**Hand-over after the visit: press brake cells**

The customer builds press brake cells for small sheet metal shops and orders arms from a catalogue. They want a six-axis press brake tending robot arm, complete with riser and vacuum gripper, 400 a year. Their end users can't find people to lift and hold long blanks all day.

**The work**
- It takes long, narrow steel blanks off a pallet, holds them in the press, and turns them for the next bend. A camera on the arm finds them.
- The lowest blank lies 150 mm above the floor and the press bed is at 1,000 mm, both 2.4 m from the first axis.
- Pallets and press may stand anywhere round the arm, so it needs a full turn. A half turn, stretched and fully loaded, should take 3 s at most.
- Blanks are 1.4 to 2 m long, at least 100 mm wide and up to 10 kg. They are gripped along their middle, with the centre of mass up to 40 mm to one side. The grip needs threefold safety against tipping.

**Ratings**
- Reach 3,095 mm, first axis to wrist centre.
- Payload 165 kg at the tool flange, tool and part together. Shops will fit heavier tools later.
- Repeatability ±0.2 mm at the flange.
- Two shifts, one pick every 40 s, ten years, in oil mist and mill scale.

**Fitting in**
- Tool flange to ISO 9409-1-125-6-M10.
- The controller stands apart. It supplies 200 V three-phase motor power, 24 V and signals; air is at 6 bar.
- The footing fits in 1.4 m square and is anchored to the floor. Cables may leave on one side.
- A 2.5 t fork truck must lift the whole.
- ISO 10218-1: hard stops on the first three axes must hold the loaded arm at top speed.

**Cost:** works cost under 45,000 USD without the controller.

---

**Where the load is carried**

The rated load weighs 165 × 9.81 = 1,619 N. At full stretch it hangs 3.31 m from the first axis, so every kilogram far out costs torque on J2 and J3. That governs the layout.

For the reach I can put the shoulder close to the first axis and make the links long, or let the turning swivel carry the shoulder well forward. With the shoulder 300 mm out, the links would have to be 420 mm longer than with it 720 mm out, and J2 would lift another 1,619 × 0.42 = 680 N m. I choose 720 mm, with an upper arm of 1,075 mm and a forearm of 1,280 mm set off by 225 mm. The reach is 720 + 1,075 + √(1,280² + 225²) = 3,095 mm.

A riser of 750 mm puts the shoulder 1,350 mm above the floor. With the tool pointing down, the suction cups' lips hang 507 mm below the wrist centre, so the wrist works at 657 mm over the pallet and 1,507 mm over the press bed. At 2.4 m out, J2 then stands at about 68° and 34° forward, far from its ends.

**Lifting the arm**

I estimate that the stretched, loaded arm puts about 9,900 N m on J2. Through a reducer of 209 to 1 that is 47 N m at the motor, and the 5.5 kW servo is rated for 30. The arm needs balancing. A counterweight giving 4,400 N m on a 0.5 m lever would weigh 900 kg and break the fork truck's limit. A gas cylinder is lighter, but it can lose its charge. I use three nested steel springs in a swinging barrel. They pull an ear 200 mm from J2 with 13 kN when the arm is upright and 24 kN when it is level, where the lever is 184 mm: 4,400 N m.

What is left on J2 is an estimated 5,500 N m stretched forward and 5,700 N m leaning right back. That is 26 and 27 N m at the motor. The reducer is rated for 4,900 N m and peaks at 12,000. The daily work stays away from both ends, but to hold the full load there, J2 needs a reducer rated for at least 5,700 × 1.1 = 6,270 N m, since the load is an estimate. It will need wider seats in the swivel and upper arm, and add cost and weight.

J3 has to hold an estimated 4,250 N m, against a reducer rated for 4,400 and 30 × 192 = 5,760 N m from its motor. With the same tenth added for the estimate, J3 needs a reducer rated for at least 4,250 × 1.1 = 4,675 N m. So little margin settles two things. The three wrist motors sit at the elbow, since moving their 30 kg out to the wrist would add about 350 N m. The forearm is aluminium A356-T6, because iron weighs 2.6 times as much. Its tube is 155 mm across with a 12 mm wall, and the payload bends its thin end near the elbow by only 10 MPa (1.8 kN m / 179 cm³).

**Reaching the wrist**

Three concentric tubes carry the drives through the forearm. The outer one turns J4's reducer. The middle one reaches J5 by a mitre pair. The inner one reaches J6 by a mitre pair, two side gears and a second mitre pair. The load at the flange puts 1,619 × 0.215 = 348 N m on J4 and J5, whose reducers are rated for 1,000. Their 2 kW motors give 9.5 × 133 = 1,260 N m. J6 has 600 N m from its reducer, and its motor gives 9.5 × 92 = 870.

J5 is a fork, with its reducer on one side and a ball bearing on a trunnion on the other. The price of this wrist is coupling: the controller must turn the J5 and J6 motors along with J4, and J6's along with J5.

For J1 I estimate 4,000 kg m² stretched and loaded, some 300 of it from the motor's rotor. The reducer's peak of 7,800 N m gives 1.95 rad/s², so a half turn at 130°/s takes about 2.5 s. The motor stands 144 mm off centre and drives a hollow reducer through a gear pair, which frees the middle for the cables.

**Stopping it**

A fixed dog can't allow a full turn. The swivel therefore pushes a hardened pin along a slot in the base, and the pin ends the travel at 187° either way. It lands on an aluminium crush sleeve that gives at π/4 × (28² − 20²) × 200 MPa = 60 kN, well over the 26 kN of the drive's peak. J2 and J3 have a polyurethane buffer for set-up speed, with a crush sleeve beside it. J2's sleeve is 45 mm across with a 27 mm bore. It gives at π/4 × (45² − 27²) × 200 MPa = 204 kN and takes 4.1 kJ in folding by 20 mm. With a 30 mm bore, sleeve and buffer together would take 3.8 kJ, just short of the arm's 3.9. The sleeves stand on M10 studs and are replaced after a crash.

**Making 400 a year**

This volume pays for patterns but not for casting dies, so the large bodies are sand cast: grey iron for the base, ductile iron for the swivel, upper arm, elbow and wrist. Only their seats, joint faces and holes and the base's slot are machined. The riser is welded from plate and a rolled shell, and its mounting plate is faced after welding. Most covers and brackets are laser-cut, and bent where they need it.

The spur gears are 16MnCr5, hobbed and case-hardened. Leaving the flanks unground saves money, but the mesh has to allow for growth in the quench: 0.32 mm of backlash at J1, 0.3 in the elbow and 0.2 between the side gears. At J1 that becomes 0.32 / 111 / 55 × 3,095 = 0.16 mm at the wrist centre. Cost also settles on two motor sizes, three of each. Motors, reducers, bearings, shaft seals, suction cups and the ejector are bought.

**Gripper and lines**

Twelve 60 mm cups stand in one row 1,220 mm long, on three bars beside a T-slot beam. The row lies 210 mm to one side of the flange axis, past the edge of the gripper plate. The cups pull 12 × 95 = 1,140 N. With three times the heaviest blank's weight on them, 294 N, an edge starts to lift at (1,140 − 294) × 0.030 / 2 = 12.7 N m about the row. A second row would bear more, but wouldn't fit on a 100 mm blank beside the first.

Motor power and signals each have a cable and a plug, which keeps the encoder and camera lines away from the amplifiers' noise between the controller and the base. From there they share one harness. The harness rises through J1, where 1.3 m between two clips takes the twist, and passes J2 and J3 in free loops. Air and tool signals run outside the forearm in a conduit, which slides in two guides and can pay out 300 mm.

**Building and servicing**

Assembly runs from the riser upward. The balancer is closed in a press, and must never be opened without one, as its springs stay loaded. Its front plate and rod nut therefore need locks that only the press's fixture can release; these have to be worked out. The forearm's gears, tubes and bearings go in before it meets the elbow, and the wrist follows. Grease nipples serve the joints. The encoders' backup cells are changed from outside with the controller on.

**Check against the brief**

- Reach: met, 3,095 mm. Pallet and press heights: met at 2.4 m.
- Payload: missed as a lasting hold at J2's two worst places, by 12 and 16% of the reducer's rating. J3, with 3% in hand on an estimate, isn't shown to hold it and needs its larger reducer. The other axes hold it. A load centred 100 mm beyond the flange adds up to 162 N m to each of J2 to J5 and takes J3 just past its rating, so heavy tools must be short.
- Full turn: met, ±185°. Half turn in 3 s: 2.5 s by estimate at full speed, but missed for now, because J1's stop allows only half that speed, at which it takes 3.4 s.
- Blanks: tipping isn't surely met. Threefold safety asks 3 × 10 × 9.81 × 0.04 = 11.8 N m of the 12.7, a margin of 7% that rests on the cups' catalogue pull. It is to be tested, with the grip on oily steel; if an edge lifts, the cups must be larger. The row is shorter than the shortest blank. Wide, heavy sheets need another gripper.
- Repeatability: to be tested.
- Ten years is 3.6 million picks. Between upright and level, the shear stress swings most in the inner spring, by 8 × 2,540 N × 196 / (π × 18³) × 1.13 = 245 MPa. Its life, and the seals' life in oil mist and mill scale, are to be tested. The reducers, bearings and gears must run 40,000 hours, which has to be worked out before release.
- Tool flange: met, six M10 on a 125 mm circle and an 80 mm pilot. Supplies: met, with 200 V motors, 24 V brakes and tool, and air fittings for 10 bar against 6. Camera: fitted under the forearm's root; its view past the wrist and gripper is to be tested.
- Footing: met, 1,220 mm square against 1,400, with the cables leaving at the back. The pull on its eight anchors is still to be calculated. Fork truck: an estimated 2.1 t is within its limit, but lifting the whole is missed so far. The swivel has threaded seats for fork brackets on its left side only, so the brackets, seats on the right and a folded pose that keeps the centre of mass between the forks have to be worked out.
- Hard stops: missed at J1 and J3. J1's sleeve takes 60 kN × 40 mm = 2.4 kJ of the ½ × 3,700 × 2.27² = 9.5 kJ that remain if the brake stops the rotor. J1's stop has to take four times as much, for which its pin, slot and nose have to be worked out anew. Until then, J1's speed must be limited. J2 takes an estimated 4.3 kJ with its buffer, against 3.9 kJ, and is to be tested. J3's sleeve takes π/4 × (30² − 17²) × 200 MPa × 10 mm = 1.0 kJ and its buffer an estimated 0.1, against 1.3 kJ. Until J3 has a stronger stop, its speed must be limited too.
- Cost: not costed yet; suppliers' prices must show the 45,000 USD before I release it. Sand castings, unground teeth, sheet covers and two motor sizes serve it.

One weak spot remains outside the list: the conduit can wind up round the wrist, so the cell's program has to keep J4 and J6 from turning further than its 300 mm allow. Those angles I have yet to work out.

The model below still lacks the balancer's locks, the larger J2 and J3 reducers, the stronger J1 and J3 stops and the fork brackets. I won't release it before all four are in.

design.py (build123d, millimetres) builds the pieces and their assembly, and ends with product, the parts list, where each made piece names the folder of its shop programs. Its other words: bodies: what moves as one, the first standing still; joins: how the copies of a body hold; joints: a tree, each at 0 in the pose drawn; stops: copies that meet at the end of a range; loops: pins that close a linkage; couples: gears, screws, belts and cables; springs: their two ends; cables: drawn only; order: each copy with the way it comes from, and how far; show: about six seconds of the product at work; stands: false if it is held, hung or bolted down; mounted: what a wall, door or bench holds; along: threaded on before the wire is fixed; yearly: how many are made in a year; spec: the ratings, loads, sizes and flows of such a product; drives: what moves each axis; tools: tool points with their payload. Part 1 of 5:

FILE: design.py
"""Six-axis press brake tending robot (rack type, 165 kg, reach 3,095 mm) on its riser, with hose pack and beam gripper.

Each link has a frame of its own: x forward, y to the robot's left, z up, the origin on its joint.
"""

import functools
import math
from typing import NamedTuple

from build123d import *


ADD, CUT = Mode.ADD, Mode.SUBTRACT
PITCH = {4: 0.7, 5: 0.8, 6: 1, 8: 1.25, 10: 1.5, 12: 1.75, 16: 2, 20: 2.5, 24: 2, 30: 2}  # ISO 261; M24 and M30 are fine
TAP_DRILL = {4: 3.3, 5: 4.2, 6: 5, 8: 6.8, 10: 8.5, 12: 10.2, 16: 14, 20: 17.5, 24: 22, 30: 28}
CLEARANCE = {4: 4.5, 5: 5.5, 6: 6.6, 8: 9, 10: 11, 12: 13.5, 16: 17.5, 20: 22}  # ISO 273, medium
COUNTERBORE = {5: 10, 6: 11, 8: 15, 10: 18, 12: 20, 16: 26, 20: 36}
SCREW_HEAD = {4: (7, 3), 5: (8.5, 4), 6: (10, 5), 8: (13, 6), 10: (16, 8), 12: (18, 10), 16: (24, 14), 20: (30, 17)}  # ISO 4762: diameter, key
LEAD_IN = 0.5  # chamfer on shaft ends and at the mouths of seats
PLAY = 0.04  # off a spigot or shaft that slides in
MILLED = 0.1  # on a pilot bore over 100, which is circle-milled and not bored
KEY_PLAY = 0.08  # ISO 286 D10 in a hub's keyway
TIGHT = 0.045  # a side, on a seal or cap that is pressed in
SPLINE_PLAY = 0.03  # between the flanks, DIN 5480 7H/7h
SHIM_T = 0.5  # DIN 988, picked at assembly
SNUG, LIGHT = 0.015, 0.011  # ISO 286 m5 or k5 on a bearing's shaft seat, and M6 in its bore; each bearing's clearance class leaves it play after these fits
FLOATING = 0.02  # ISO 286 G6 round a standing outer ring, or g6 on a pin
SHEET, BEND_R = 3, 4  # covers
BRACKET, BRACKET_R = 6, 8  # brackets that stand out
FOLD, BRACKET_FOLD = SHEET + BEND_R, BRACKET + BRACKET_R
INNER_R = {SHEET: BEND_R, BRACKET: BRACKET_R}
CLINCH_HOLE = 8.7  # for a self-clinching nut M6
GLAND_CORD, GLAND_DEPTH, GLAND_W = 2, 1.6, 3  # an O-ring round a pilot, squeezed 20% by the flange
GASKET_T, GASKET_SET = 1, 0.8  # flat gaskets, free and squeezed
M8_FINE, M10_FINE, M20_FINE, G_QUARTER = (8, 1), (10, 1), (20, 1), (13.16, 1.337)  # diameter, pitch; ISO 228 G 1/4
TOOLING_D = 8  # holes that hold a piece on the machine's plate
ZERO_D, ZERO_DEPTH = 6, 9  # a reamed hole on each side of a joint; a gauge with two pins enters both at the axis's zero


# ---------------------------------------------------------------- ways to write sizes down

def along_x(y=0, z=0):
    """Heights on this plane are the link's x; its own axes are the link's y and z."""
    return Plane((0, y, z), x_dir=(0, 1, 0), z_dir=(1, 0, 0))


def along_y(x=0, z=0):
    """Heights on this plane are the link's y; its own axes are the link's z and x."""
    return Plane((x, 0, z), x_dir=(0, 0, 1), z_dir=(0, 1, 0))


def along_z(x=0, y=0):
    return Plane((x, y, 0), x_dir=(1, 0, 0), z_dir=(0, 0, 1))


X, Y, Z = along_x(), along_y(), along_z()


def facing(plane, height, way=1, spot=(0, 0)):
    """The plane at that height and spot, looking up (1) or down (-1)."""
    return Plane(plane.from_local_coords((*spot, height)), x_dir=plane.x_dir, z_dir=plane.z_dir * way)


def polar(radius, angle):
    return radius * math.cos(math.radians(angle)), radius * math.sin(math.radians(angle))


def radial(axis, height, angle):
    """Heights on this plane are radii from that axis, at that height and angle."""
    return Plane(axis.from_local_coords((0, 0, height)), x_dir=axis.z_dir, z_dir=axis.from_local_coords((*polar(1, angle), 0)) - axis.origin)


def ring(circle, count, start=0):
    return [polar(circle / 2, start + 360 * k / count) for k in range(count)]


def hexagon(across):
    return ring(across / math.cos(math.pi / 6), 6)


def groups(circle, middles, count, step):
    return [polar(circle / 2, middle + step * (k - (count - 1) / 2)) for middle in middles for k in range(count)]


def grid(us, vs):
    return [(u, v) for u in us for v in vs]


def side(*corners):
    """Corners given as (x, z) in a side view, for a plane along y."""
    return [(c[1], c[0], *c[2:]) for c in corners]


def box(u0, u1, v0, v1, radius=0):
    return [(u0, v0, radius), (u1, v0, radius), (u1, v1, radius), (u0, v1, radius)]


def inset(corners, by, radius=15):
    """A box so much smaller all round."""
    (u0, v0, _), _, (u1, v1, _), _ = corners
    return box(u0 + by, u1 - by, v0 + by, v1 - by, radius)


def octagon(across, corner, radius=0):
    a, b = across / 2, across / 2 - corner
    return [(u, v, radius) for u, v in ((a, -b), (a, b), (b, a), (-b, a), (-a, b), (-a, -b), (-b, -a), (b, -a))]


class Holes(NamedTuple):
    """Drilled holes from the face at that height, which looks up (way 1) or down. With thread: tapped M d so deep."""
    plane: Plane
    height: float
    way: int
    spots: list
    d: float
    depth: float
    thread: float = 0
    flat: bool = False
    reamed: bool = False
    fine: float = 0  # the pitch of a fine or pipe thread

    @property
    def pitch(self):
        return self.fine or PITCH[self.d]

    @property
    def core(self):
        return round(self.d - self.fine, 1) if self.fine else TAP_DRILL[self.d] if self.thread else self.d


def tapped(plane, height, way, spots, d, thread, depth=0):
    return Holes(plane, height, way, spots, d, depth or thread + math.ceil(3 * PITCH[d]), thread)


def port(plane, height, way, spots, depth, size=M8_FINE, thread=11):
    """For a grease nipple, a taper plug or an air fitting."""
    return Holes(plane, height, way, spots, size[0], depth, thread, fine=size[1])


def zero_hole(axis, height, angle, radius):
    return Holes(radial(axis, height, angle), radius, 1, [(0, 0)], ZERO_D, ZERO_DEPTH, reamed=True)


class Screws(NamedTuple):
    """A set of cap screws through the joint face at that height. grip: from there to under the heads; sink: counterbore."""
    body: str
    plane: Plane
    height: float
    way: int
    spots: list
    d: int
    length: int
    grip: float
    sink: float = 0

    @property
    def taps(self):
        return tapped(self.plane, self.height, self.way, self.spots, self.d, math.ceil(self.length - self.grip + 2 * PITCH[self.d]))

    @property
    def clears(self):
        top = self.grip + self.sink
        return Holes(self.plane, self.height + self.way * top, self.way, self.spots, CLEARANCE[self.d], top + 1)

    @property
    def sinks(self):
        return self.clears._replace(d=COUNTERBORE[self.d], depth=self.sink, flat=True)

    @property
    def own(self):
        """The same set in the coordinates of a piece that stands on its plane."""
        return self._replace(plane=Z)


class Seat(NamedTuple):
    """A machined bore with a lead-in, from the face at that height."""
    plane: Plane
    height: float
    way: int
    d: float
    depth: float
    lead: float = LEAD_IN


def gland(pilot):
    """The recess for an O-ring round a pilot bore, and the bore under it."""
    return [pilot._replace(d=pilot.d + 2 * GLAND_W, depth=GLAND_DEPTH, lead=0),
            pilot._replace(height=pilot.height - pilot.way * GLAND_DEPTH, d=pilot.d + MILLED * (pilot.d > 100), depth=pilot.depth - GLAND_DEPTH)]


class Turned(NamedTuple):
    """A turned section from start: (diameter, up to z) for each step of the outside and of the bore."""
    start: float
    outside: list
    bore: list = []


STOP_STUD = 10


def crush_sleeve(d, bore_d, length):
    """A cup of ductile aluminium on a stud, which points to +z from its seat. It folds up in a crash, and is then replaced."""
    return Turned(-length, [(d, 0), (STOP_STUD - 2.5, 3), (STOP_STUD, 12)], [(bore_d, -3)])


class Teeth(NamedTuple):
    """Involute teeth of 20 degrees, from z0 to z1, one of them on +x. backlash: this gear's half of the mesh's."""
    module: float
    count: int
    z0: float
    z1: float
    backlash: float


def spline(d, z0, z1):
    return Teeth(1, d - 2, z0, z1, SPLINE_PLAY / 3)


class Mitre(NamedTuple):
    """Straight bevel teeth on a cone of 45 degrees, whose apex is the origin."""
    module: float
    count: int
    face: float
    crown: float = 0  # the diameter that the tips are turned back to


class Panel(NamedTuple):
    """A flat of sheet: corners, holes (u, v, d), windows, and flanges (from, to, angle, Panel) that stand to the left of their edge."""
    corners: list
    holes: list = []
    flanges: list = []
    windows: list = []


class Connector(NamedTuple):
    """A heavy-duty connector of series B, upright on the panel: its middle, its housing's length, its window's length, and the pitch of its screws."""
    at: tuple
    length: float
    window: float
    pitch: float


def bolt_holes(spots, d=6):
    return [(*spot, CLEARANCE[d]) for spot in spots]


# ---------------------------------------------------------------- axes

RISER_H = 750
SHOULDER_X, SHOULDER_Z = 720, 600
ARM_L, ELBOW_RISE, FOREARM_L, WRIST_L = 1075, 225, 1280, 215
PAYLOAD = 165
POSE = {"J1": 37, "J2": 63, "J3": 0, "J4": 0, "J5": 27, "J6": 37}
RANGE = {"J1": (-185, 185), "J2": (-30, 155), "J3": (-233, 79), "J4": (-360, 360), "J5": (-125, 125), "J6": (-360, 360)}  # the controller's; J1 to J3 have stops too
OVERRUN = {"J1": 2, "J2": 1, "J3": 1}  # degrees from the end of a range to its stop
SHOULDER, ELBOW, ROLL = along_y(SHOULDER_X, SHOULDER_Z), along_y(0, ARM_L), along_x(0, ELBOW_RISE)

BALANCER_Y = 360
PIVOT_X, PIVOT_Z = -130, 692  # on the swivel
EAR_X, EAR_Z = -192, 58  # on the upper arm
PIVOT, EAR = along_y(PIVOT_X, PIVOT_Z), along_y(EAR_X, EAR_Z)

BASE = Pos(0, 0, RISER_H) * Rot(0, 0, 180)
SWIVEL = BASE * Rot(0, 0, POSE["J1"])
ARM = SWIVEL * Pos(SHOULDER_X, 0, SHOULDER_Z) * Rot(0, POSE["J2"], 0)
FORE = ARM * Pos(0, 0, ARM_L) * Rot(0, POSE["J3"], 0)
WRIST = FORE * Pos(FOREARM_L, 0, ELBOW_RISE) * Rot(POSE["J4"], 0, 0)
TILT = WRIST * Rot(0, POSE["J5"], 0)
TOOL = TILT * Pos(WRIST_L, 0, 0) * Rot(POSE["J6"], 0, 0) * Plane((0, 0, 0), (0, 0, -1), (-1, 0, 0)).location  # z into the flange, y along the beam
PULL = (SWIVEL.inverse() * ARM * Pos(EAR_X, 0, EAR_Z)).position - Vector(PIVOT_X, 0, PIVOT_Z)
BARREL = SWIVEL * Plane((PIVOT_X, BALANCER_Y, PIVOT_Z), (0, 1, 0), PULL).location  # z along the rod, x along the pivots
ROD = BARREL * Pos(0, 0, PULL.length)
FRAME = {"base": BASE, "swivel": SWIVEL, "J1 rotor": SWIVEL, "centre gear": SWIVEL, "J2 rotor": SWIVEL, "balancer": BARREL, "balancer rod": ROD, "upper arm": ARM,
         "forearm": FORE, "J3 rotor": FORE, "J4 rotor": FORE, "J5 rotor": FORE, "J6 rotor": FORE, "wrist": WRIST, "tilt": TILT, "tool": TOOL}

# ---------------------------------------------------------------- motors


class Motor(NamedTuple):
    """z = 0 is the flange's face, and the shaft points to +z."""
    square: float
    corner: float
    flange: float
    body: float
    cap: tuple  # diameter, length
    pilot: float
    circle: float
    screw: int
    shaft: tuple  # diameter, shoulder, end
    key: tuple  # width, top from the axis (DIN 6885)
    end_screw: int
    rotor: tuple  # diameter, length


MAIN_MOTOR = Motor(174, 50, 15, 252, (104, 48), 114.3, 200, 12, (35, 10, 70), (10, 20.5), 12, (104, 150))
WRIST_MOTOR = Motor(130, 40, 10, 180, (80, 36), 110, 145, 8, (24, 18, 69), (8, 15), 8, (74, 95))
MOTOR_PILOT_H = 5



class Reducer(NamedTuple):
    """z = 0 is the face that the case seats on, and its spigot points to -z."""
    d: float
    flange: float
    spigot: float
    spigot_l: float
    back: float
    collar: float
    carrier: Turned
    ratio: float
    rated: int
    grams: tuple  # case, carrier, input


J1_SEAT, J2_SEAT, J3_SEAT, J4_SEAT, J5_SEAT, J6_SEAT = 235, 130, 185, 1000, -95, 158
J1_FACE, J2_FACE, J3_FACE, J4_FACE, J5_FACE, J6_FACE = 322, 210, 255, -238, -66, 199  # the carriers' faces, on the next link
REDUCER = {
    "J1": Reducer(440, 80, 360, 14, 20, 81, Turned(-18, [(340, 82), (370, 87), (250 - PLAY, 92)], [(166, 92)]), 55, 3500, (34000, 41000, 4500)),
    "J2": Reducer(330, 40, 278, 14, 55, 72, Turned(-50, [(250, 80), (100 - PLAY, 86)], [(56, -42), (36.2, 70)]), 209, 4900, (22000, 34000, 1200)),
    "J3": Reducer(295, 40, 246, 14, 68, 62, Turned(-63, [(222, 70), (100 - PLAY, 76)], [(56, -42), (36.2, 62)]), 192, 4400, (18500, 29500, 1200)),
    "J4": Reducer(228, 36, 182, 10, 22, 39, Turned(-20, [(166, 42), (85 - PLAY, 47)], [(68.2, 10), (76.2, 18.1), (68.2, 34), (76, 47)]), 66.5, 1000, (6000, 7800, 800)),
    "J5": Reducer(218, 25, 160, 14, 25, 35, Turned(-34, [(85 - PLAY, -29), (134, 38)], [(32.2, 10), (40.2, 18.1), (32.2, 38)]), 66.5, 1000, (6200, 7200, 500)),
    "J6": Reducer(180, 24, 136, 8, 10, 36, Turned(-8, [(120, 41), (50 - PLAY, 45)], [(28.2, 10), (36.2, 18.1), (28.2, 36)]), 46, 600, (4000, 4200, 300)),
}
J1_INPUT = Turned(-15, [(165.8, 100), (115 - PLAY, 104)], [(96, 104)])
MAIN_INPUT = Turned(10, [(55, 80), (36, 175)], [(35, 71), (13.5, 81), (20, 175)])  # in the motor's coordinates
J4_INPUT = Turned(-55, [(60, -25), (68, 10), (76, 18), (68, 30)], [(48, 30)])
J5_INPUT = Turned(-68, [(25, -65.3), (23.9, -64), (25, -45), (32, 10), (40, 18), (32, 44)])
J5_END_WALL = (39, 45)  # of the case: it carries the input shaft's end
J6_INPUT = Turned(-40, [(20, -37.8), (19, -36.5), (20, -18), (28, 10), (36, 18), (28, 32)])
O_RING_CORD, O_RING_GROOVE, O_RING_AT = 3, (2.4, 4), -4.5  # groove: depth, width
COVER_RING_AT = 30  # on the J5 case's collar, under the round cover


def case_seat(axis, plane, height, way, depth):
    """Its lead-in is wider than the O-ring stands out."""
    return Seat(plane, height, way, REDUCER[axis].spigot + MILLED, depth, 1)


J1_CASE = Screws("base", facing(Z, J1_SEAT), 0, 1, ring(404, 16, 11.25), 16, 90, 63, 17)
J1_OUT = Screws("swivel", facing(Z, J1_SEAT), J1_FACE - J1_SEAT, 1, groups(310, (-8, 188), 7, 11), 16, 90, 64, 4)
J2_CASE = Screws("swivel", facing(SHOULDER, J2_SEAT), 0, 1, ring(305, 16, 11.25), 12, 45, 27, 13)
J2_OUT = Screws("upper arm", facing(Y, J2_SEAT), J2_FACE - J2_SEAT, 1, groups(220, (-45, 75, 195), 9, 11), 12, 55, 35)
J3_CASE = Screws("forearm", facing(Y, J3_SEAT), 0, 1, ring(271, 16, 11.25), 12, 45, 27, 13)
J3_OUT = Screws("upper arm", facing(ELBOW, J3_SEAT), J3_FACE - J3_SEAT, 1, groups(196, (-60, 60, 180), 6, 14) + groups(156, (-60, 60, 180), 3, 17), 12, 55, 35)
J4_CASE = Screws("forearm", facing(ROLL, J4_SEAT), 0, 1, ring(206, 12, 15), 8, 35, 19, 17)
J4_OUT = Screws("wrist", facing(X, J4_SEAT - FOREARM_L), J4_FACE + FOREARM_L - J4_SEAT, 1, groups(150, (90, 270), 7, 12), 8, 55, 38)
J5_CASE = Screws("tilt", facing(Y, J5_SEAT, -1), 0, 1, ring(190, 12, 15), 8, 30, 16, 9)
J5_OUT = Screws("wrist", facing(Y, J5_SEAT, -1), J5_SEAT - J5_FACE, 1, ring(112, 14), 8, 70, 58, 9)
J6_CASE = Screws("tilt", facing(X, J6_SEAT), 0, 1, ring(160, 12, 15), 8, 25, 14, 10)
J6_OUT = Screws("tool", facing(Z, WRIST_L - J6_SEAT, -1), J6_FACE - J6_SEAT, 1, ring(100, 12, 15), 8, 20, 7, 9)

# ---------------------------------------------------------------- riser (in the base's frame)

FLOOR_PLATE, FLOOR_T, ANCHOR_D = 1220, 30, 39
ANCHORS = grid((-540, 540), (-540, 0, 540)) + grid((0,), (-540, 540))
SHELL_D, SHELL_T = 880, 12
TOP_D, TOP_T, MANHOLE_D = 980, 20, 420
PAD_T, PAD_OUTLINE = 24, box(-385, 385, -330, 330, 40)
SHELL_H = RISER_H - FLOOR_T - TOP_T - PAD_T

# ---------------------------------------------------------------- base

FOOT_T, FOOT_L, FOOT_W = 40, 690, 610
FOOT_RELIEF = (354, 12)  # between the feet: width, height
BASE_SCREWS = Screws("base", Z, 0, 1, grid((-295, 295), (-205, 205)) + grid((-235, 235), (-262, 262)), 20, 60, 38, 2)
BASE_SKIN = [(0, 20), (298, 20), (298, 48, 12), (224, 175, 40), (223, J1_SEAT), (0, J1_SEAT)]
BASE_BOSS, BASE_BOSS_Z = [(0, 215), (30, 215), (24, 268, 6), (0, 268)], 135
BASE_ROOM = [(0, -1), (276, -1), (276, 45, 10), (196, 182, 20), (0, 182)]
BASE_FLOOR, TUBE_SEAT = 198, 201
TUNNEL, TUNNEL_ROOM, TUNNEL_END = box(-135, 135, 14, 205, 25), box(-105, 105, 42, 176, 15), -362
TUBE_SCREWS = Screws("base", Z, TUBE_SEAT, 1, ring(116, 4, 45), 6, 16, 6)
BOX_BACK, BOX_FLOOR = TUNNEL_END - GASKET_SET, TUNNEL_END - 13  # the connector box's joint face, and the pads inside it
BOX_SCREWS = Screws("base", X, TUNNEL_END, -1, grid((-120, 120), (55, 165)), 8, 25, TUNNEL_END - BOX_FLOOR)
BASE_TOOLING = Holes(Z, FOOT_T, 1, grid((-262,), (-228, 228)) + grid((318,), (-150, 150)) + grid((-160, 160), (-282, 282)), TOOLING_D, FOOT_T)
EARTH_WASHER_T, EARTH_STACK = 0.7, 1.7  # a serrated washer, which bites through the paint, and the lug on it
BASE_EARTH = Screws("base", X, TUNNEL_END, -1, [(120, 110)], 6, 25, BOX_SCREWS.grip + EARTH_STACK)
TUBE_PILOT = Seat(Z, TUBE_SEAT, 1, 90, 20)
BASE_DOWELS = Holes(Z, FOOT_T, 1, [(300, 260), (-300, -260)], 20, FOOT_T + 2, reamed=True)
BASE_DOWEL_L, DIAMOND_LAND = 50, 3  # the second dowel is a diamond pin, whose lands lie square to the line of the two
DIAMOND_FIT = 0.03  # ISO 286 p6 on its shank
DOWEL_LINE = math.degrees(math.atan2(*BASE_DOWELS.spots[0][::-1]))
SUMP_BOSS = 230
J1_INLET = port(Y, -SUMP_BOSS, -1, side((0, 207)), 58)  # into the sump under the reducer, so that new grease rises through it
CLIP_RISE, TRUNK_D = 36, 50  # the trunk's leads and hoses fill three quarters of it
TUNNEL_CLIP = facing(Z, TUNNEL_ROOM[0][1], 1, (-300, 0))  # the harness's fixed end
TRUNK_END, TRUNK_Z = TUNNEL_CLIP.origin.X - 12, TUNNEL_CLIP.origin.Z + CLIP_RISE
TUNNEL_SEAL, TUNNEL_SEAL_BORE, TUNNEL_SEAL_X, TUNNEL_SEAL_T = inset(TUNNEL_ROOM, -2), TRUNK_D - 1, -288, 10  # foam round the harness, which shuts the connector box off from the base's open room
TUNNEL_CLIP_HOLES = [Holes(TUNNEL_CLIP, -TUNNEL_ROOM[0][1], -1, [(0, 0)], 10, 24), tapped(TUNNEL_CLIP, -18, -1, [(0, 0)], 8, 21)]
# J1 turns more than once round, so its stop has lost motion: the swivel's nose pushes a pin along a slot, onto a crush sleeve at either end.
# The sleeve bears the drive's peak torque, 26 kN; a crash folds it by 40 at 60 kN, which takes 2.4 kJ.
STOP_AT, STOP_PIN_D, STOP_FOOT_D, STOP_FOOT_H, STOP_PLAY, J1_NOSE_W = 300, 34, 60, 36, 0.4, 36
J1_SLEEVE, J1_CRUSH = crush_sleeve(28, 20, 60), 40
STOP_TRAVEL = round(STOP_AT * math.tan(math.radians(RANGE["J1"][1] + OVERRUN["J1"] - 180)) + (J1_NOSE_W + STOP_PIN_D) / 2)
SLOT_END, SLOT_END_WALL = STOP_TRAVEL + STOP_FOOT_D / 2 - J1_SLEEVE.start, 22
STOP_TOP, STOP_PAD, KEEPER_T = facing(Z, 232, 1, (-STOP_AT, 0)), box(-56, 56, -SLOT_END - SLOT_END_WALL, SLOT_END + SLOT_END_WALL, 14), 12
STOP_SLOT, KEEPER_SLOT = (box(-u, u, -v, v, 12) for u, v in (((STOP_FOOT_D + STOP_PLAY) / 2, SLOT_END), (STOP_PIN_D / 2 + 1, STOP_TRAVEL + J1_CRUSH + STOP_PIN_D / 2)))
J1_SLEEVES = [facing(along_y(-STOP_AT, STOP_TOP.origin.Z - STOP_FOOT_H / 2), way * SLOT_END, -way) for way in (1, -1)]
STOP_PIN = Turned(-STOP_FOOT_H, [(STOP_FOOT_D, -STOP_PLAY), (STOP_PIN_D, 50)])
KEEPER_SCREWS = Screws("base", STOP_TOP, 0, 1, grid((-43, 43), (-160, -90, -40, 40, 90, 160)), 10, 30, KEEPER_T)
BASE_JIG_HOLES = [BASE_SCREWS.clears, BASE_DOWELS, BOX_SCREWS.taps, BASE_EARTH.taps, J1_INLET, *TUNNEL_CLIP_HOLES, zero_hole(Z, 222, 0, 223.5),
                  *[tapped(Y, way * BASE_BOSS[-1][1], way, side((0, BASE_BOSS_Z)), 12, 20) for way in (1, -1)],
                  *[tapped(plane, -SLOT_END_WALL, -1, [(0, 0)], STOP_STUD, SLOT_END_WALL + 3) for plane in J1_SLEEVES]]
BASE_SEATS = [case_seat("J1", Z, J1_SEAT, 1, 16), *gland(TUBE_PILOT)]
BASE_HOLES = [BASE_TOOLING, BASE_SCREWS.sinks, J1_CASE.taps, TUBE_SCREWS.taps, KEEPER_SCREWS.taps, *BASE_JIG_HOLES]
PAD_HOLES = [BASE_TOOLING._replace(height=0, depth=PAD_T + 2), BASE_TOOLING._replace(height=0, d=20, depth=8), tapped(Z, 0, 1, BASE_SCREWS.spots, 20, PAD_T + 6),
             BASE_DOWELS._replace(height=0, depth=PAD_T + 1)]
CABLE_TUBE = Turned(186, [(90 - PLAY, TUBE_SEAT), (132, TUBE_SEAT + 6), (92, 358), (90 + SNUG, 416)], [(80, 416)])

BOX_W, BOX_Z0, BOX_Z1, BOX_MOUTH, BOX_WALL = 484, 15, 232, -444, 9
BOX_OUTLINE, BOX_RIM, BOX_RIM_T = box(-BOX_W / 2, BOX_W / 2, BOX_Z0, BOX_Z1, 10), 22, 14
BOX_REBATE, PANEL_GASKET_T, PANEL_GASKET_SET = inset(BOX_OUTLINE, 14, 23), 3, 2  # the panel lands on the rim, and squeezes a foam frame in the rebate by a third
PANEL_GASKET = inset(BOX_OUTLINE, 14.5, 22.5), inset(BOX_OUTLINE, BOX_RIM)
BOX_SEATS = [tapped(Y, way * BOX_W / 2, way, side((-388, 79), (-388, 139)), 12, 18, 22) for way in (1, -1)]  # for the user's equipment
PANEL_X = BOX_MOUTH - SHEET  # the panel's outer face
PANEL_SCREWS = Screws("base", X, BOX_MOUTH, -1, grid((-210, -70, 70, 210), (BOX_Z0 + 8, BOX_Z1 - 8)), 6, 12, SHEET)
SOCKET_Z, BATTERY_AT, AIR_AT = 118, (-100, 122), [(85, 62), (45, 62)]
UNION_OUT, UNION_IN = 16, 24  # the bulkhead unions' ends, from the panel's outer face
PANEL_EARTH = Screws("base", X, PANEL_X + SHEET, -1, [(100, 192)], 6, 12, SHEET)
POWER = Connector((165, SOCKET_Z), 120, 112, 130)  # size 24 B, for motors and brakes
SIGNAL = Connector((0, SOCKET_Z), 93, 86, 103)  # size 16 B, for encoders, tool and camera; neither plug fits the other's socket
SOCKET_W, SOCKET_WINDOW_W, SOCKET_IN, PLUG_OUT = 43, 35, 14, 142  # both sizes; the inserts' back and the gland's end, from the panel's outer face
SOCKET_LEVER = [(-40, 10, 5), (18, 18), (18, 30), (-34, 48, 5)]  # from the housing's end; one at each end locks the plug
SOCKET_SCREWS = {c: Screws("base", facing(X, PANEL_X, -1, c.at), 0, 1, grid((-16, 16), (-c.pitch / 2, c.pitch / 2)), 4, 10, 4) for c in (POWER, SIGNAL)}
BATTERY_SCREWS = Screws("base", facing(X, PANEL_X, -1, BATTERY_AT), 0, 1, grid((-52, 52), (-30, 30)), 6, 12, 4)
BATTERY_LID_SCREWS = Screws("base", BATTERY_SCREWS.plane, 4, 1, grid((0,), (-32, 32)), 6, 16, 4)
BOARD_AT, BOARD_W, BOARD_L, BOARD_T, SPACER_H = (-176, 122), 56, 100, 1.6, 10  # shares the backup cells among the six encoders
BOARD_SCREWS = Screws("base", facing(X, BOX_FLOOR - SPACER_H, -1, BOARD_AT), 0, 1, grid((-22, 22), (-44, 44)), 4, 8, BOARD_T)
SPACER_THREAD = Holes(Z, SPACER_H, 1, [(0, 0)], 4, 8.5, 8, flat=True)
SPACER_TAPS = tapped(BOARD_SCREWS.plane, -SPACER_H, 1, BOARD_SCREWS.spots, 4, 6.5)
BOX_HOLES = [BOX_SCREWS.clears, BASE_EARTH.clears, SPACER_TAPS, PANEL_SCREWS.taps, *BOX_SEATS]
CELL_D, CELL_L, CELLS = 33, 61, grid((-18, 18), (-18, 18))  # IEC LR20

# ---------------------------------------------------------------- swivel

TABLE_D, TABLE_Z0, TABLE_Z1, GEAR_ROOM_TOP, SEAL_BOSS_TOP, J1_PAD_TOP = 540, 326, 390, 376, 412, 424
PINION_FLOOR = 333  # the pinion's pocket is blind, so that the joint face and its O-ring's gland stay whole
J1_BACKLASH = 0.32  # of which the pilots' play can take 0.10, growth in hardening 0.10 and run-out 0.07
J1_GEAR, J1_PINION = Teeth(3, 74, 342, 370, J1_BACKLASH / 2), Teeth(3, 22, 53, 83, J1_BACKLASH / 2)
J1_MOTOR = facing(along_z(0, -J1_GEAR.module * (J1_GEAR.count + J1_PINION.count) / 2), J1_PAD_TOP, -1)
J2_MOTOR = facing(SHOULDER, 5)
CENTRE_GEAR = Turned(335, [(166, J1_GEAR.z0), (228, J1_GEAR.z1), (126, 371)], [(115 - SNUG, 371)])
CENTRE_GEAR_SCREWS = Screws("centre gear", Z, 335, 1, ring(146, 6), 8, 35, 22, 13)
J1_INPUT_TAPS = CENTRE_GEAR_SCREWS.taps._replace(height=CENTRE_GEAR.start - J1_SEAT)
SWIVEL_PINION = Turned(10, [(54, J1_PINION.z0), (72, J1_PINION.z1)], [(35, 71), (45, J1_PINION.z1)])
DECK = [(-184, 60, 10), (-184, 616, 12), (380, 616, 12), (380, 560, 30), (305, 480, 120), (295, 250, 90), (480, 135, 20), (480, 60, 10)]
DECK_Z0, DECK_Z1 = 349, 385
DECK_TROUGH = [(574, DECK_Z1, 80), (146, DECK_Z1, 70), (140, 500), (580, 500)]
DECK_POCKET = [(166, 114, 14), (390, 114, 14), (390, 160, 14), (166, 160, 14)]  # underneath
DECK_RELIEF, DECK_RELIEF_Y = side((266, DECK_Z1), (346, 365), (346, DECK_Z1)), (235, 485)  # the barrel dips into it when the rear J2 sleeve folds
DECK_BROW = side((400, 372), (356, 410, 60), (310, 480), (400, 480))
OUTER_CHEEK_Y, INNER_CHEEK_Y, CHEEK_T = 620, 100, 50  # the pin bosses' outer faces
OUTER_CHEEK = side((-117, 352, 8), (-117, 485, 30), (-162, 520, 20), (-162, 610, 40), (-215, 720, 58), (-120, 772, 58), (90, 612, 90), (170, 495, 50), (300, 495, 60), (355, 440, 60), (378, 352, 8))
INNER_CHEEK = side((-150, 352, 8), (-162, 610, 40), (-215, 720, 58), (-125, 770, 58), (120, 690, 300), (468, 706, 20), (500, 590, 150), (552, 462, 30), (470, 352, 30))
CHEEK_WINDOW = side((-50, 396, 20), (-50, 556, 60), (150, 556, 60), (150, 396, 20))
CORE_WINDOW = (along_y(275, 462), 96)
NOSE = [(192, -150, 122, 329, 520, 30), (280, -138, 122, 328, 600, 34), (368, -104, 122, 336, 672, 36), (456, -60, 122, 354, 696, 36),
        (544, -14, 122, 380, 700, 34), (632, 22, 122, 424, 702, 30), (720, 48, 122, 476, 704, 24)]  # x; y from, to; z from, to; corner
NOSE_ROOM = [(215, -128, 100, 372, 520, 16), (300, -110, 100, 360, 596, 18), (385, -74, 100, 362, 654, 18), (470, -32, 100, 380, 676, 18), (555, 12, 100, 408, 678, 16), (640, 46, 100, 450, 680, 14)]
SHOULDER_HOUSING = [(0, 9), (112, 9, 8), (158, 66, 30), (172, 96, 10), (172, J2_SEAT), (0, J2_SEAT)]
J1_DOG, J1_DOG_Z, J1_NOSE_TIP = box(230, 264, -100, 100, 16), 258, 334
CHEEK_PADS = [[(72, 588), (72, 538)], [(-138, 588), (-138, 538)]]  # M12 equipment seats
RATING_PAD, DECK_BOSS = box(438, 490, -108, -84, 5), (along_z(211, 219), 26, 318, 340)  # seats for the rating plate and for a limit switch's dog
HORN_PAD, HORN_Y = box(452, 499, 242, 336, 12), 636  # it stands out so far that the barrel swings 15 clear of the horn's clip
HARNESS_GROOVE = Plane((228, 578, 502), z_dir=(1, 0.7, 0.9)), 56  # leads the harness over the cheek, clear of the barrel
FORK_LEDGE, FORK_LEDGE_X = [(606, 396), (636, 424, 6), (636, 441, 5), (606, 443)], (215, 345)
LIFT_SEATS = side(*[(x + dx, 366) for x in (-140, 319) for dx in (-25, 0, 25)])  # for the fork lift's brackets


class Stop(NamedTuple):
    """A dog on the upper arm meets a buffer, and, once that is squeezed by 5, the crush sleeve beside it"""
    dog: tuple  # angles of its faces
    radii: tuple  # of the dog
    buffer: tuple  # diameter, height, stud
    sleeve: Turned
    spots: tuple  # radius and y of the buffer, and of the sleeve
    lug: tuple  # its root's radius, and how thick it is there and at its tip


# The controller stops the arm, and a buffer catches it at set-up speed. The sleeves bear the drives' peak torque, 58 kN at J2 and 44 kN at J3;
# they give at 200 and 96 kN, and with their buffers take 4.3 and 1.1 kJ in folding by 20 and 10. J3's has to take 1.3.
J2_STOP = Stop((-9, 31), (184, 230), (40, 50, 10), crush_sleeve(45, 27, 45), ((207, 32), (207, 79)), (110, 80, 40))
J3_STOP = Stop((171, 189), (160, 228), (30, 25, 8), crush_sleeve(30, 17, 20), ((176, 175), (212, 175)), (156, 22, 32))
J2_DOG_Y, J3_DOG_Y, J2_LUG_Y, J3_LUG_Y = 14, 160, (11, 103), (110, 191)


def stop_seat(axis, stop, radius, y, angle, way):
    """A spot on the lug's face, for a dog that comes to that angle turning forward (way 1) or back."""
    toward = axis.from_local_coords((*polar(1, angle - 90 * way), 0)) - axis.origin
    return Plane(axis.from_local_coords((*polar(radius, angle), y)) - toward * stop.buffer[1], x_dir=(0, 1, 0), z_dir=toward)


def stop_taps(stop, buffers, sleeves):
    return [tapped(plane, 0, 1, [(0, 0)], d, thread) for planes, d, thread in ((buffers, stop.buffer[2], stop.buffer[2] + 3), (sleeves, STOP_STUD, 15)) for plane in planes]


J2_ENDS = [(J2_STOP.dog[1] + RANGE["J2"][1] + OVERRUN["J2"], 1), (J2_STOP.dog[0] + RANGE["J2"][0] - OVERRUN["J2"], -1)]
J3_ENDS = [(J3_STOP.dog[1] - RANGE["J3"][0] + OVERRUN["J3"], 1), (J3_STOP.dog[0] - RANGE["J3"][1] - OVERRUN["J3"], -1)]
J2_BUFFERS, J2_SLEEVES = ([stop_seat(SHOULDER, J2_STOP, *spot, *end) for end in J2_ENDS] for spot in J2_STOP.spots)
J3_BUFFERS, J3_SLEEVES = ([stop_seat(Y, J3_STOP, *spot, *end) for end in J3_ENDS] for spot in J3_STOP.spots)


def motor_screws(body, plane, motor, angles=(45, 135, 225, 315)):
    return Screws(body, plane, 0, -1, [polar(motor.circle / 2, angle) for angle in angles], motor.screw, {12: 35, 8: 20}[motor.screw], motor.flange)


def motor_seats(plane):
    """For a main motor: its pilot and the lip seal."""
    return [Seat(plane, 0, -1, MAIN_MOTOR.pilot + MILLED, 12), Seat(plane, 12, -1, 80, 10)]


J1_MOTOR_SCREWS, J2_MOTOR_SCREWS = motor_screws("swivel", J1_MOTOR, MAIN_MOTOR), motor_screws("swivel", J2_MOTOR, MAIN_MOTOR)
PIVOT_FACES = [facing(PIVOT, OUTER_CHEEK_Y), facing(PIVOT, INNER_CHEEK_Y, -1), facing(X, CHEEK_T / 2)]  # two cheeks and the rod eye
CAP_SCREWS = [Screws(body, plane, 0, 1, ring(90, 6), 6, 12, 3, 6) for body, plane in zip(("swivel", "swivel", "balancer rod"), PIVOT_FACES)]
PIN_BODY_D = 55
CHEEK_SEATS = [Seat(plane, 0, 1, PIN_BODY_D, CHEEK_T - 2) for plane in PIVOT_FACES[:2]]  # bored from each side; the barrel's spherical bearings take what they are out of line
HORN_SCREWS = Screws("swivel", Y, HORN_Y, 1, side((256, 485), (322, 485)), 8, 16, BRACKET)
J1_OUTLET = port(Z, TABLE_Z1, 1, [(100, 20)], 17)
J2_GREASE = port(SHOULDER, 9, -1, ring(200, 4), 62)
SWIVEL_TOOLING = [Holes(Z, TABLE_Z1, 1, [(-200, -130), (130, -205), (-150, 530), (250, 480), (-150, 300), (240, 300)], TOOLING_D, 70),
                  Holes(Y, 150, 1, side((20, 700), (110, 660), (200, 660)), TOOLING_D, 50)]
J1_PILOT, J1_MOTOR_PILOT = Seat(Z, J1_FACE, -1, 250, 8), Seat(J1_MOTOR, 0, -1, MAIN_MOTOR.pilot, 6)
J2_ROOM_FLOOR = J2_SEAT - 62
SWIVEL_SEATS = [Seat(Z, SEAL_BOSS_TOP, 1, 110, 13), case_seat("J2", SHOULDER, J2_SEAT, 1, 16), *motor_seats(J2_MOTOR), *CHEEK_SEATS,
                *gland(J1_PILOT), *gland(J1_MOTOR_PILOT)]
DECK_CLIP = facing(Z, DECK_Z1, 1, (-130, 270))  # the harness's end that turns with J1
SWIVEL_JIG_HOLES = [tapped(DECK_CLIP, 0, 1, [(0, 0)], 8, 14), HORN_SCREWS.taps, tapped(Y, HORN_Y, 1, side((260, 463), (318, 463)), 6, 12), tapped(Y, OUTER_CHEEK_Y, 1, side(*CHEEK_PADS[0], *CHEEK_PADS[1]), 12, 20),
                    tapped(Y, OUTER_CHEEK_Y - 3, 1, LIFT_SEATS, 8, 16), *stop_taps(J2_STOP, J2_BUFFERS, J2_SLEEVES),
                    zero_hole(Z, 305, 0, J1_NOSE_TIP), zero_hole(SHOULDER, 115, 90, 172)]
SWIVEL_HOLES = [*SWIVEL_TOOLING, J2_GREASE, J1_OUTLET, J1_OUT.clears, J1_OUT.sinks, J2_CASE.taps, J1_MOTOR_SCREWS.taps, J2_MOTOR_SCREWS.taps, CAP_SCREWS[0].taps, CAP_SCREWS[1].taps, *SWIVEL_JIG_HOLES]

# ---------------------------------------------------------------- balancer

BARREL_D, BARREL_BORE, BARREL_BACK, BARREL_MOUTH = 396, 372, -256, 560
BARREL_SKIN = [(45, BARREL_BACK), (108, BARREL_BACK), (112, -250), (186, -250, 45), (BARREL_D / 2, -170, 200), (BARREL_D / 2, 520), (45, 520)]
BARREL_ROOM = [(0, -260), (45, -260), (45, -239), (100, -239), (112, -236), (179, -236, 36), (BARREL_BORE / 2, -168, 190), (BARREL_BORE / 2, BARREL_MOUTH), (0, BARREL_MOUTH)]  # dished behind the rear cover's seat
HEAD_OUTLINE, HEAD_START, PLATE_T = octagon(400, 92, 45), 470, 24
HEAD_BLEND = [(BARREL_D / 2 - 2, HEAD_START), (240, HEAD_START), (240, 525)]
BARREL_LUGS, LUG_TOP = (388, -165), 232  # for lifting eyes
TRUNNION_D, TRUNNION = 100, (182, 207)  # the bearing's boss, from the axis
BALL_JOINT, BALL_JOINT_W, BALL_D = (40, 62), (28, 22), 53  # ISO 12240-1 GE 40: bore and outside; inner and outer ring; sphere
HEAD_SCREWS = Screws("balancer", Z, BARREL_MOUTH, 1, grid((-115, 115), (-165, 165)) + grid((-165, 165), (-115, 115)), 12, 45, PLATE_T - 2)
BUSH_SCREWS = Screws("balancer", Z, BARREL_MOUTH + PLATE_T, 1, ring(100, 4, 45), 6, 16, 6)
REAR_COVER_D, REAR_COVER_SCREWS = 210, Screws("balancer", Z, BARREL_BACK, -1, ring(170, 2), 6, 12, SHEET)
BARREL_TOOLING = Holes(Z, BARREL_BACK, -1, ring(180, 6, 30), TOOLING_D, 24)
MOUTH_SEAT = Seat(Z, BARREL_MOUTH, 1, 378, 8)
PLATE_SPIGOT, PLATE_SPIGOT_H = MOUTH_SEAT.d - MILLED, 6
TRUNNION_SEATS = [[Seat(X, way * TRUNNION[1], way, BALL_JOINT[1] - SNUG, BALL_JOINT_W[1]), Seat(X, way * (TRUNNION[1] - BALL_JOINT_W[1]), way, 56, 4, 0)] for way in (1, -1)]
BARREL_SEATS = [MOUTH_SEAT, *TRUNNION_SEATS[0], *TRUNNION_SEATS[1]]
BARREL_HOLES = [BARREL_TOOLING, HEAD_SCREWS.taps, REAR_COVER_SCREWS.taps, tapped(Y, LUG_TOP, 1, [(z, 0) for z in BARREL_LUGS], 12, 20)]
PLATE_TOOLING = Holes(Z, BARREL_MOUTH + PLATE_T, 1, ring(146, 4), TOOLING_D, PLATE_T + 4)
PLATE_SEAT = Seat(Z, BARREL_MOUTH + PLATE_T, 1, 70, PLATE_T + 16.5)
PLATE_HOLES = [PLATE_TOOLING, HEAD_SCREWS.clears, BUSH_SCREWS.taps]
GREASE_RING = PLATE_SEAT._replace(d=86, depth=10, lead=0)  # leads from the bush's nipple to its cross hole

BUSH = Turned(480, [(68, 540), (70 - PLAY, 584), (120, 590)], [(45, 574), (47, 580), (45, 583), (55, 590)])
BUSH_GREASE, BUSH_WAY = port(Z, 590, 1, [(0, -41)], 10, thread=8.5), Holes(Y, -35, -1, [(577, 0)], 4, 14)
DISC_AT, DISC_D, DISC_T = -850, 348, 24  # from the rod eye
DISC_TOOLING = Holes(Z, DISC_AT - DISC_T, -1, ring(130, 4), TOOLING_D, DISC_T + 4)
DISC_SEAT = Seat(Z, DISC_AT, 1, 30, DISC_T + 0.5)
ROD_SECTION = Turned(DISC_AT - DISC_T - 33, [(30, DISC_AT - DISC_T), (27, DISC_AT - DISC_T + 5), (30 - PLAY, DISC_AT), (44.92, -62), (21, -57), (24, -37)])
EYE_D, EYE_NECK, EYE_FLANK = 110, 62, 30  # the neck's flanks touch the eye so many degrees behind its middle
EYE_NECK_HALF = (EYE_D / 2 - EYE_NECK * math.sin(math.radians(EYE_FLANK))) / math.cos(math.radians(EYE_FLANK))
EYE_NECK_OUTLINE = [polar(EYE_D / 2, -EYE_FLANK), (EYE_NECK_HALF, -EYE_NECK), (-EYE_NECK_HALF, -EYE_NECK), polar(EYE_D / 2, 180 + EYE_FLANK)]
EYE_THREAD = tapped(Z, -EYE_NECK, -1, [(0, 0)], 24, 40)
EYE_SEATS = [Seat(PIVOT_FACES[2], 0, 1, 72, 43), Seat(PIVOT_FACES[2], -43, 1, 62, 5.5), Seat(PIVOT_FACES[2], -48.5, 1, 54, 2.5, 0)]  # bearing, seal, lip
EYE_GREASE = port(radial(X, 2, -EYE_FLANK), EYE_D / 2, 1, [(0, 0)], 21)  # to the groove in the bearing's outer ring
# 43.9 N/mm together: 13 kN with the arm upright, 24 kN (4,400 N m about J2) with it level, and 30 kN at the end of the range.
# They are of shot-peened 51CrV4 bar, and at the end of the range their coils keep the gaps of EN 13906-1.
# Wire, outside, active coils, free length. On their ground ends they are 3.3, 4.4 and 4.75 mean diameters long, under the 5.2 at which a spring can buckle.
SPRINGS = {"Outer spring": (28, 354, 8.5, 1065), "Middle spring": (22, 278, 11.25, 1130), "Inner spring": (18, 214, 14.25, 930)}
SPRING_FLOOR, SPRING_PLAY, SPRING_SEAT_DEPTH = BARREL_MOUTH + 10, 2.5, 16  # play: a side, for coils that vary by 1% across
SPRING_FITTED = round(SPRING_FLOOR - PULL.length - DISC_AT, 2)
SPRING_GROOVES = [(outside / 2 - wire - SPRING_PLAY, outside / 2 + SPRING_PLAY) for wire, outside, *_ in SPRINGS.values()]  # milled seats: radius from, to
PLATE_GROOVES, DISC_GROOVES, SPRING_RING_BORE = facing(Z, SPRING_FLOOR, -1), facing(Z, DISC_AT), 164
BALL_AT = TRUNNION[1] - BALL_JOINT_W[1] / 2 - (OUTER_CHEEK_Y - BALANCER_Y)  # from the face of its cheek, like the pins' sections
PIVOT_PIN = Turned(BALL_AT - BALL_JOINT_W[0] / 2, [(BALL_JOINT[0] + SNUG, BALL_AT + BALL_JOINT_W[0] / 2 + SHIM_T), (PIN_BODY_D - PLAY, 0), (116, 9)])
PIN_GREASE, PIN_WAY = port(Z, 9, 1, [(0, 0)], 11 - BALL_AT), Holes(X, BALL_JOINT[0] / 2, 1, [(0, BALL_AT)], 4, BALL_JOINT[0] / 2)
JACKING_THREADS = tapped(Z, 9, 1, ring(90, 2, 30), 6, 11)  # draw a pivot pin when the balancer is changed
ROD_PIN_D, ROD_PIN_DEPTH = 45, 75  # it slides into the arm's ear, where the pull puts 57 MPa on the hole's edge
ROD_PIN = Turned(-52 - ROD_PIN_DEPTH, [(ROD_PIN_D - FLOATING, -52), (50 + SNUG, -3), (57, 1)])
PULLER_THREAD = tapped(Z, 1, 1, [(0, 0)], 12, 20)  # draws the rod pin
BEARING_CAP = Turned(-3, [(72 - PLAY, 0), (116, 9)], [(64, 3)])

# ---------------------------------------------------------------- upper arm

ARM_FACE = 325
# Above the ear the arm's back is hollow, for the balancer's head, which swings in there as the rear J2 sleeve folds.
SHANK = [(0, -150, 168, 140, 280, 20), (150, -134, 184, 137, 322, 22), (300, -82, 188, 104, 334, 24), (450, -62, 188, 122, 334, 24),
         (600, -50, 188, 152, 334, 24), (750, -50, 186, 178, 334, 24), (900, -88, 180, 204, 334, 24), (1050, -150, 152, 238, 334, 20)]  # z; x from, to; y from, to; corner
SHANK_ROOM = [(80, -116, 158, 160, 286, 12), (195, -99, 170, 142, 311, 12), (310, -65, 173, 119, 311, 12), (425, -50, 173, 132, 311, 12), (540, -39, 173, 155, 311, 12),
              (655, -33, 173, 177, 311, 12), (770, -37, 171, 196, 311, 12), (885, -66, 166, 216, 311, 12), (1000, -110, 146, 243, 311, 12)]
HUB_WALLS = [(Y, [(0, 100), (184, 100), (184, 190, 8), (161, 190), (161, 340), (0, 340)]), (ELBOW, [(0, 150), (167, 150), (167, 244, 8), (153, 244), (153, 340), (0, 340)])]
SHOULDER_HUB = [(0, 135), (182, 135, 4), (182, 262, 25), (163, 290, 6), (0, 290)]
SHOULDER_DISH = [(0, 256), (80, 256, 6), (90, 242), (97, 242), (97, 245), (123, 245), (123, 242), (134, 242, 5), (142, 292), (160, 330), (0, 330)]
SHOULDER_POCKET = [(0, 120), (177, 120), (177, 134), (169, 134), (169, 175, 3), (143, 175, 3), (143, 213, 3), (127, 213), (127, J2_FACE), (0, J2_FACE)]
ELBOW_HUB = [(0, 230), (158, 230, 4), (158, ARM_FACE, 10), (0, ARM_FACE)]
ELBOW_DISH = [(0, 300), (42, 300, 5), (50, 287), (66, 287), (66, 290), (110, 290), (110, 287), (126, 287, 8), (140, 330), (0, 330)]
ELBOW_POCKET = [(0, 150), (153, 150), (153, 230), (127, 230), (127, 258, 3), (113, 258), (113, J3_FACE), (0, J3_FACE)]
EAR_OUTLINE, EAR_Y0, EAR_FACE = side((-40, 420, 10), (-64, 400, 10), (-92, 255, 150), (-264, 62, 52), (-175, -26, 52), (-100, 0, 10)), 276, 333
EAR_BOSS_D, EAR_BOSS_Y = 90, 246  # behind the ear
ROD_PIN_SCREWS = Screws("upper arm", EAR, EAR_FACE - ROD_PIN_DEPTH, -1, ring(26, 3, -75), 8, 30, EAR_FACE - ROD_PIN_DEPTH - EAR_BOSS_Y)  # clamp the pin's shoulder on the ear, and keep it from turning
ROD_PIN_THREADS = ROD_PIN_SCREWS.own._replace(height=ROD_PIN.start).taps
CORE_HOLES, CORE_HOLE_D = [(70, 330), (70, 740)], 70
ARM_BOSSES, BOSS_TOP = side((-48, 872), (-26, 759), (-44, 353), (-158, 141), (150, 861), (156, 749), (151, 340)), 329
HARNESS_D, HARNESS_Y = 44, 350
LINER_T, LINER_SQUEEZE, HARNESS_CLAMP_W = 4, 1, 30  # rubber between harness and clamp
COVER_SCREWS = Screws("upper arm", Y, 373, 1, side(*grid((8, 134), (462, 662))), 6, 12, SHEET)
COVER_W, COVER_L, COVER_R, COVER_TABS = 176, 244, 15, (590, 660)
CLAMP_AT, CLAMP_SPAN, CLAMP_FOOT_L, CLAMP_HOLES_AT = [(35, 205, 1), (62, 895, -1)], 96, 100, (40, 68)  # x, z, and the way in which the feet run
CLAMP_SCREWS = Screws("upper arm", Y, ARM_FACE, 1, side(*[(x + way * CLAMP_SPAN / 2, z + run * at) for x, z, run in CLAMP_AT for way in (1, -1) for at in CLAMP_HOLES_AT]), 6, 12, SHEET)
ARM_GREASE = [port(Y, 256, 1, ring(130, 2, 90), 50), port(ELBOW, 287, 1, ring(116, 2, 0), 36)]  # outlets; the carriers' own passages are undrawn
ARM_TOOLING = Holes(Y, ARM_FACE, 1, side(*[(x + dx, z) for x, z in CORE_HOLES for dx in (-20, 20)]), TOOLING_D, 18)
ARM_SEATS = [Seat(Y, J2_FACE, -1, 100, 7), Seat(ELBOW, J3_FACE, -1, 100, 7), Seat(EAR, EAR_FACE, 1, ROD_PIN_D, ROD_PIN_DEPTH + 1)]
ARM_JIG_HOLES = [*ARM_GREASE, ROD_PIN_SCREWS.clears, COVER_SCREWS.taps, CLAMP_SCREWS.taps, tapped(Y, BOSS_TOP, 1, ARM_BOSSES, 10, 10, 14), zero_hole(Y, 200, 90, 182), zero_hole(ELBOW, 275, 270, 158)]
ARM_HOLES = [ARM_TOOLING, J2_OUT.clears, J3_OUT.clears, *ARM_JIG_HOLES]

# ---------------------------------------------------------------- elbow

J3_MOTOR = facing(Y, 60)
J3_ROOM_FLOOR = J3_SEAT - 73
CASE_BACK, CASE_FRONT, FOREARM_ROOT, CASE_HALF = 150, 242, 250, 146
CASE_SIDE, CASE_TOP = CASE_HALF + 3, ELBOW_RISE + CASE_HALF + 3
CASE_OUTLINE = [(-CASE_HALF, 75, 40), (-100, 10, 20), (CASE_HALF, 10, 20), (CASE_HALF, ELBOW_RISE + CASE_HALF, 50), (-CASE_HALF, ELBOW_RISE + CASE_HALF, 50)]
ELBOW_BARREL = [(0, 64), (112, 64, 8), (140, 118, 30), (150, 150, 10), (150, J3_SEAT), (0, J3_SEAT)]
ELBOW_WEB = side((0, 60, 10), (40, 150, 40), (70, 220, 15), (200, 220, 10), (232, 30, 20), (205, -45, 40), (70, -115, 30))
WEB_POCKET = side((95, 135, 10), (100, 200, 14), (185, 185, 22), (160, 115, 14))
CASE_POCKET = side((180, 205, 8), (180, 290, 8), (200, 290, 8), (200, 205, 8))
BACK_POCKET = [(-116, 86, 10), (-84, 28, 10), (-12, 28, 10), (-12, 86, 10)]
TAIL_BOSS = CASE_BACK + 15  # holds the tail bearing, which closes the stack of gears and tubes toward the rear
GEAR_ROOM = [(0, TAIL_BOSS), (24, TAIL_BOSS), (27, CASE_BACK + 12), (104, CASE_BACK + 12, 6), (104, 220, 8), (72, 220), (72, FOREARM_ROOT), (0, FOREARM_ROOT)]
CABLE_WAY = (along_x(25, 46), 50)
ELBOW_GEAR, ELBOW_PINION, GEAR_MODULE, GEARS_AT = 64, 32, 2, 169
GEAR_CENTRES = GEAR_MODULE * (ELBOW_GEAR + ELBOW_PINION) / 2
MOTOR_ANGLE = {"J4": 45, "J5": 135, "J6": 225}
WRIST_MOTORS = {axis: facing(ROLL, CASE_BACK, 1, polar(GEAR_CENTRES, angle)) for axis, angle in MOTOR_ANGLE.items()}
GEAR_LEVEL = {"J6": 0, "J5": 18, "J4": 36}  # from GEARS_AT, like the gears' and tubes' sections
ELBOW_BACKLASH = 0.3  # of which the pilots' play can take 0.10, growth in hardening 0.07 and run-out 0.07
GEAR_TEETH = {axis: Teeth(GEAR_MODULE, ELBOW_GEAR, level, level + 14, ELBOW_BACKLASH / 2) for axis, level in GEAR_LEVEL.items()}
PINION_TEETH = {kind: Teeth(GEAR_MODULE, ELBOW_PINION, level, level + 16, ELBOW_BACKLASH / 2) for kind, level in (("End", 0), ("Middle", 18))}
PINION_L = 52
PINION = {"End": Turned(0, [(68, 16), (40, PINION_L)], [(24, PINION_L)]), "Middle": Turned(0, [(40, 18), (68, 34), (40, PINION_L)], [(24, PINION_L)])}
GEAR = {"J6": Turned(0, [(132, 14), (46, 18), (40 + LIGHT, 30)], [(21, 30)]),
        "J5": Turned(18, [(132, 32), (74, 42), (66, 43), (60 + SNUG, 66)], [(62 - LIGHT, 30), (59.5, 37), (41, 66)]),
        "J4": Turned(36, [(132, 50), (100, 80), (80, 102), (72, 104)], [(85 - LIGHT, 56), (82, 74), (61, 104)])}  # the middle bores are DIN 471 d4: room to spread the circlips
GEAR_SPLINE = {"J6": spline(25, 0, 30), "J5": spline(45, 37, 66), "J4": spline(65, 74, 104)}
# The J5 and J6 gears take their bearings on the bench. Three pins of a press tool then reach through the web and push the outer ring into the next gear
PRESS_HOLE_D = 4.5
PRESS_HOLES = {axis: [Holes(Z, GEAR[axis].start, -1, ring(GEAR[outer].bore[0][0] + LIGHT - PRESS_HOLE_D, 3), PRESS_HOLE_D, 15)] for axis, outer in (("J5", "J4"), ("J6", "J5"))}
SEAT_20 = 20 + LIGHT
# Each tube ends in a ground land for a seal. Its bore has the seat for the next tube's seal, a groove for the broach to run out in, and the spline.
# The J4 tube has a second land, for the forearm seal: it stands 2.5 above the spline, and is the bearing's shoulder.
TUBE = {"J6": Turned(-11, [(SEAT_20, -4), (25, -1.3), (23.9, 0), (25, 18), (20.4, 30), (25, 795), (24.95, 1005)], [(16, 976), (21, 983), (16, 1005)]),
        "J5": Turned(32, [(45, 35.15), (42.5, 37), (45, 54), (40.4, 66), (45, 740), (44.95, 861)], [(31, 813), (35, 821), (41, 828), (36, 861)]),
        "J4": Turned(68, [(65, 71.35), (62, 74), (65, 92), (60.4, 104), (65 + SNUG, 117), (69.95, 135), (70, 760), (69.95, 805)], [(52, 758), (55, 766), (61, 773), (56, 805)])}
TUBE_SPLINE = {"J6": spline(25, -4, 18), "J5": spline(45, 32, 54), "J4": spline(65, 68, 92)}
TUBE_SOCKET = {axis: spline(d, TUBE[axis].bore[-2][1], TUBE[axis].bore[-1][1]) for axis, d in (("J6", 20), ("J5", 40), ("J4", 60))}

J3_MOTOR_SCREWS = motor_screws("forearm", J3_MOTOR, MAIN_MOTOR)
WRIST_MOTOR_SCREWS = {axis: motor_screws("forearm", WRIST_MOTORS[axis], WRIST_MOTOR, (angle - 90, angle, angle + 90)) for axis, angle in MOTOR_ANGLE.items()}  # a fourth would pierce the gear room
SHAFT_SCREWS = {"J1": Screws("J1 rotor", J1_MOTOR, 70, 1, [(0, 0)], 12, 30, 5), "J2": Screws("J2 rotor", J2_MOTOR, 70, 1, [(0, 0)], 12, 35, 11),
                "J3": Screws("J3 rotor", J3_MOTOR, 70, 1, [(0, 0)], 12, 35, 11),
                **{axis: Screws(f"{axis} rotor", plane, 69, 1, [(0, 0)], 8, 20, 4) for axis, plane in WRIST_MOTORS.items()}}
FOREARM_FLANGE_T, HEAVY_WASHER = 24, (10.5, 25, 4)  # DIN 7349: 130 MPa on the aluminium at 50 kN a screw
FOREARM_SCREWS = Screws("forearm", ROLL, FOREARM_ROOT, 1, ring(250, 12), 10, 45, FOREARM_FLANGE_T + HEAVY_WASHER[2])
HOOD_BACK, HOOD_FRONT, HOOD_Z0, HOOD_Z1 = -82, 174, 160, 377
HOOD_STEP, HOOD_PAD = (90, 226), box(167, 217, 64, 88, 8)  # the left side ends at that x below that z, on this pad
HOOD_SCREWS = [Screws("forearm", Y, way * CASE_SIDE, way, side((164, 240), (164, 315), *more), 6, 12, SHEET) for way, more in ((1, [(76, 179), (76, 206)]), (-1, []))]
LID_SCREWS = [Screws("forearm", Y, way * CASE_SIDE, way, side((-55, 358), (45, 358), (125, 358)), 6, 12, SHEET) for way in (1, -1)]
GUARD_SCREWS = Screws("forearm", X, CASE_FRONT, 1, [(-75, 28), (-20, 28)], 6, 16, BRACKET)
CAMERA_SCREWS = Screws("forearm", facing(X, CASE_FRONT, 1, (-62, 62)), 0, 1, [(-32, 0), (32, 0)], 6, 16, 6)
FIN_SCREWS = Screws("forearm", Y, CASE_SIDE, 1, side((218, 247), (218, 264), (218, 281)), 8, 16, BRACKET)
# The harness crosses the upper arm's plane in the one sector that the arm doesn't sweep, even with a J3 sleeve folded; the fin's tab holds it there, from J3's side
CROSSING_ANGLE, CROSSING_R, CROSSING_Y = 22, 480, 280
CROSSING = Plane.XY.rotated((0, -90 - CROSSING_ANGLE, 0))  # its own x runs across the sector, and its z toward J3
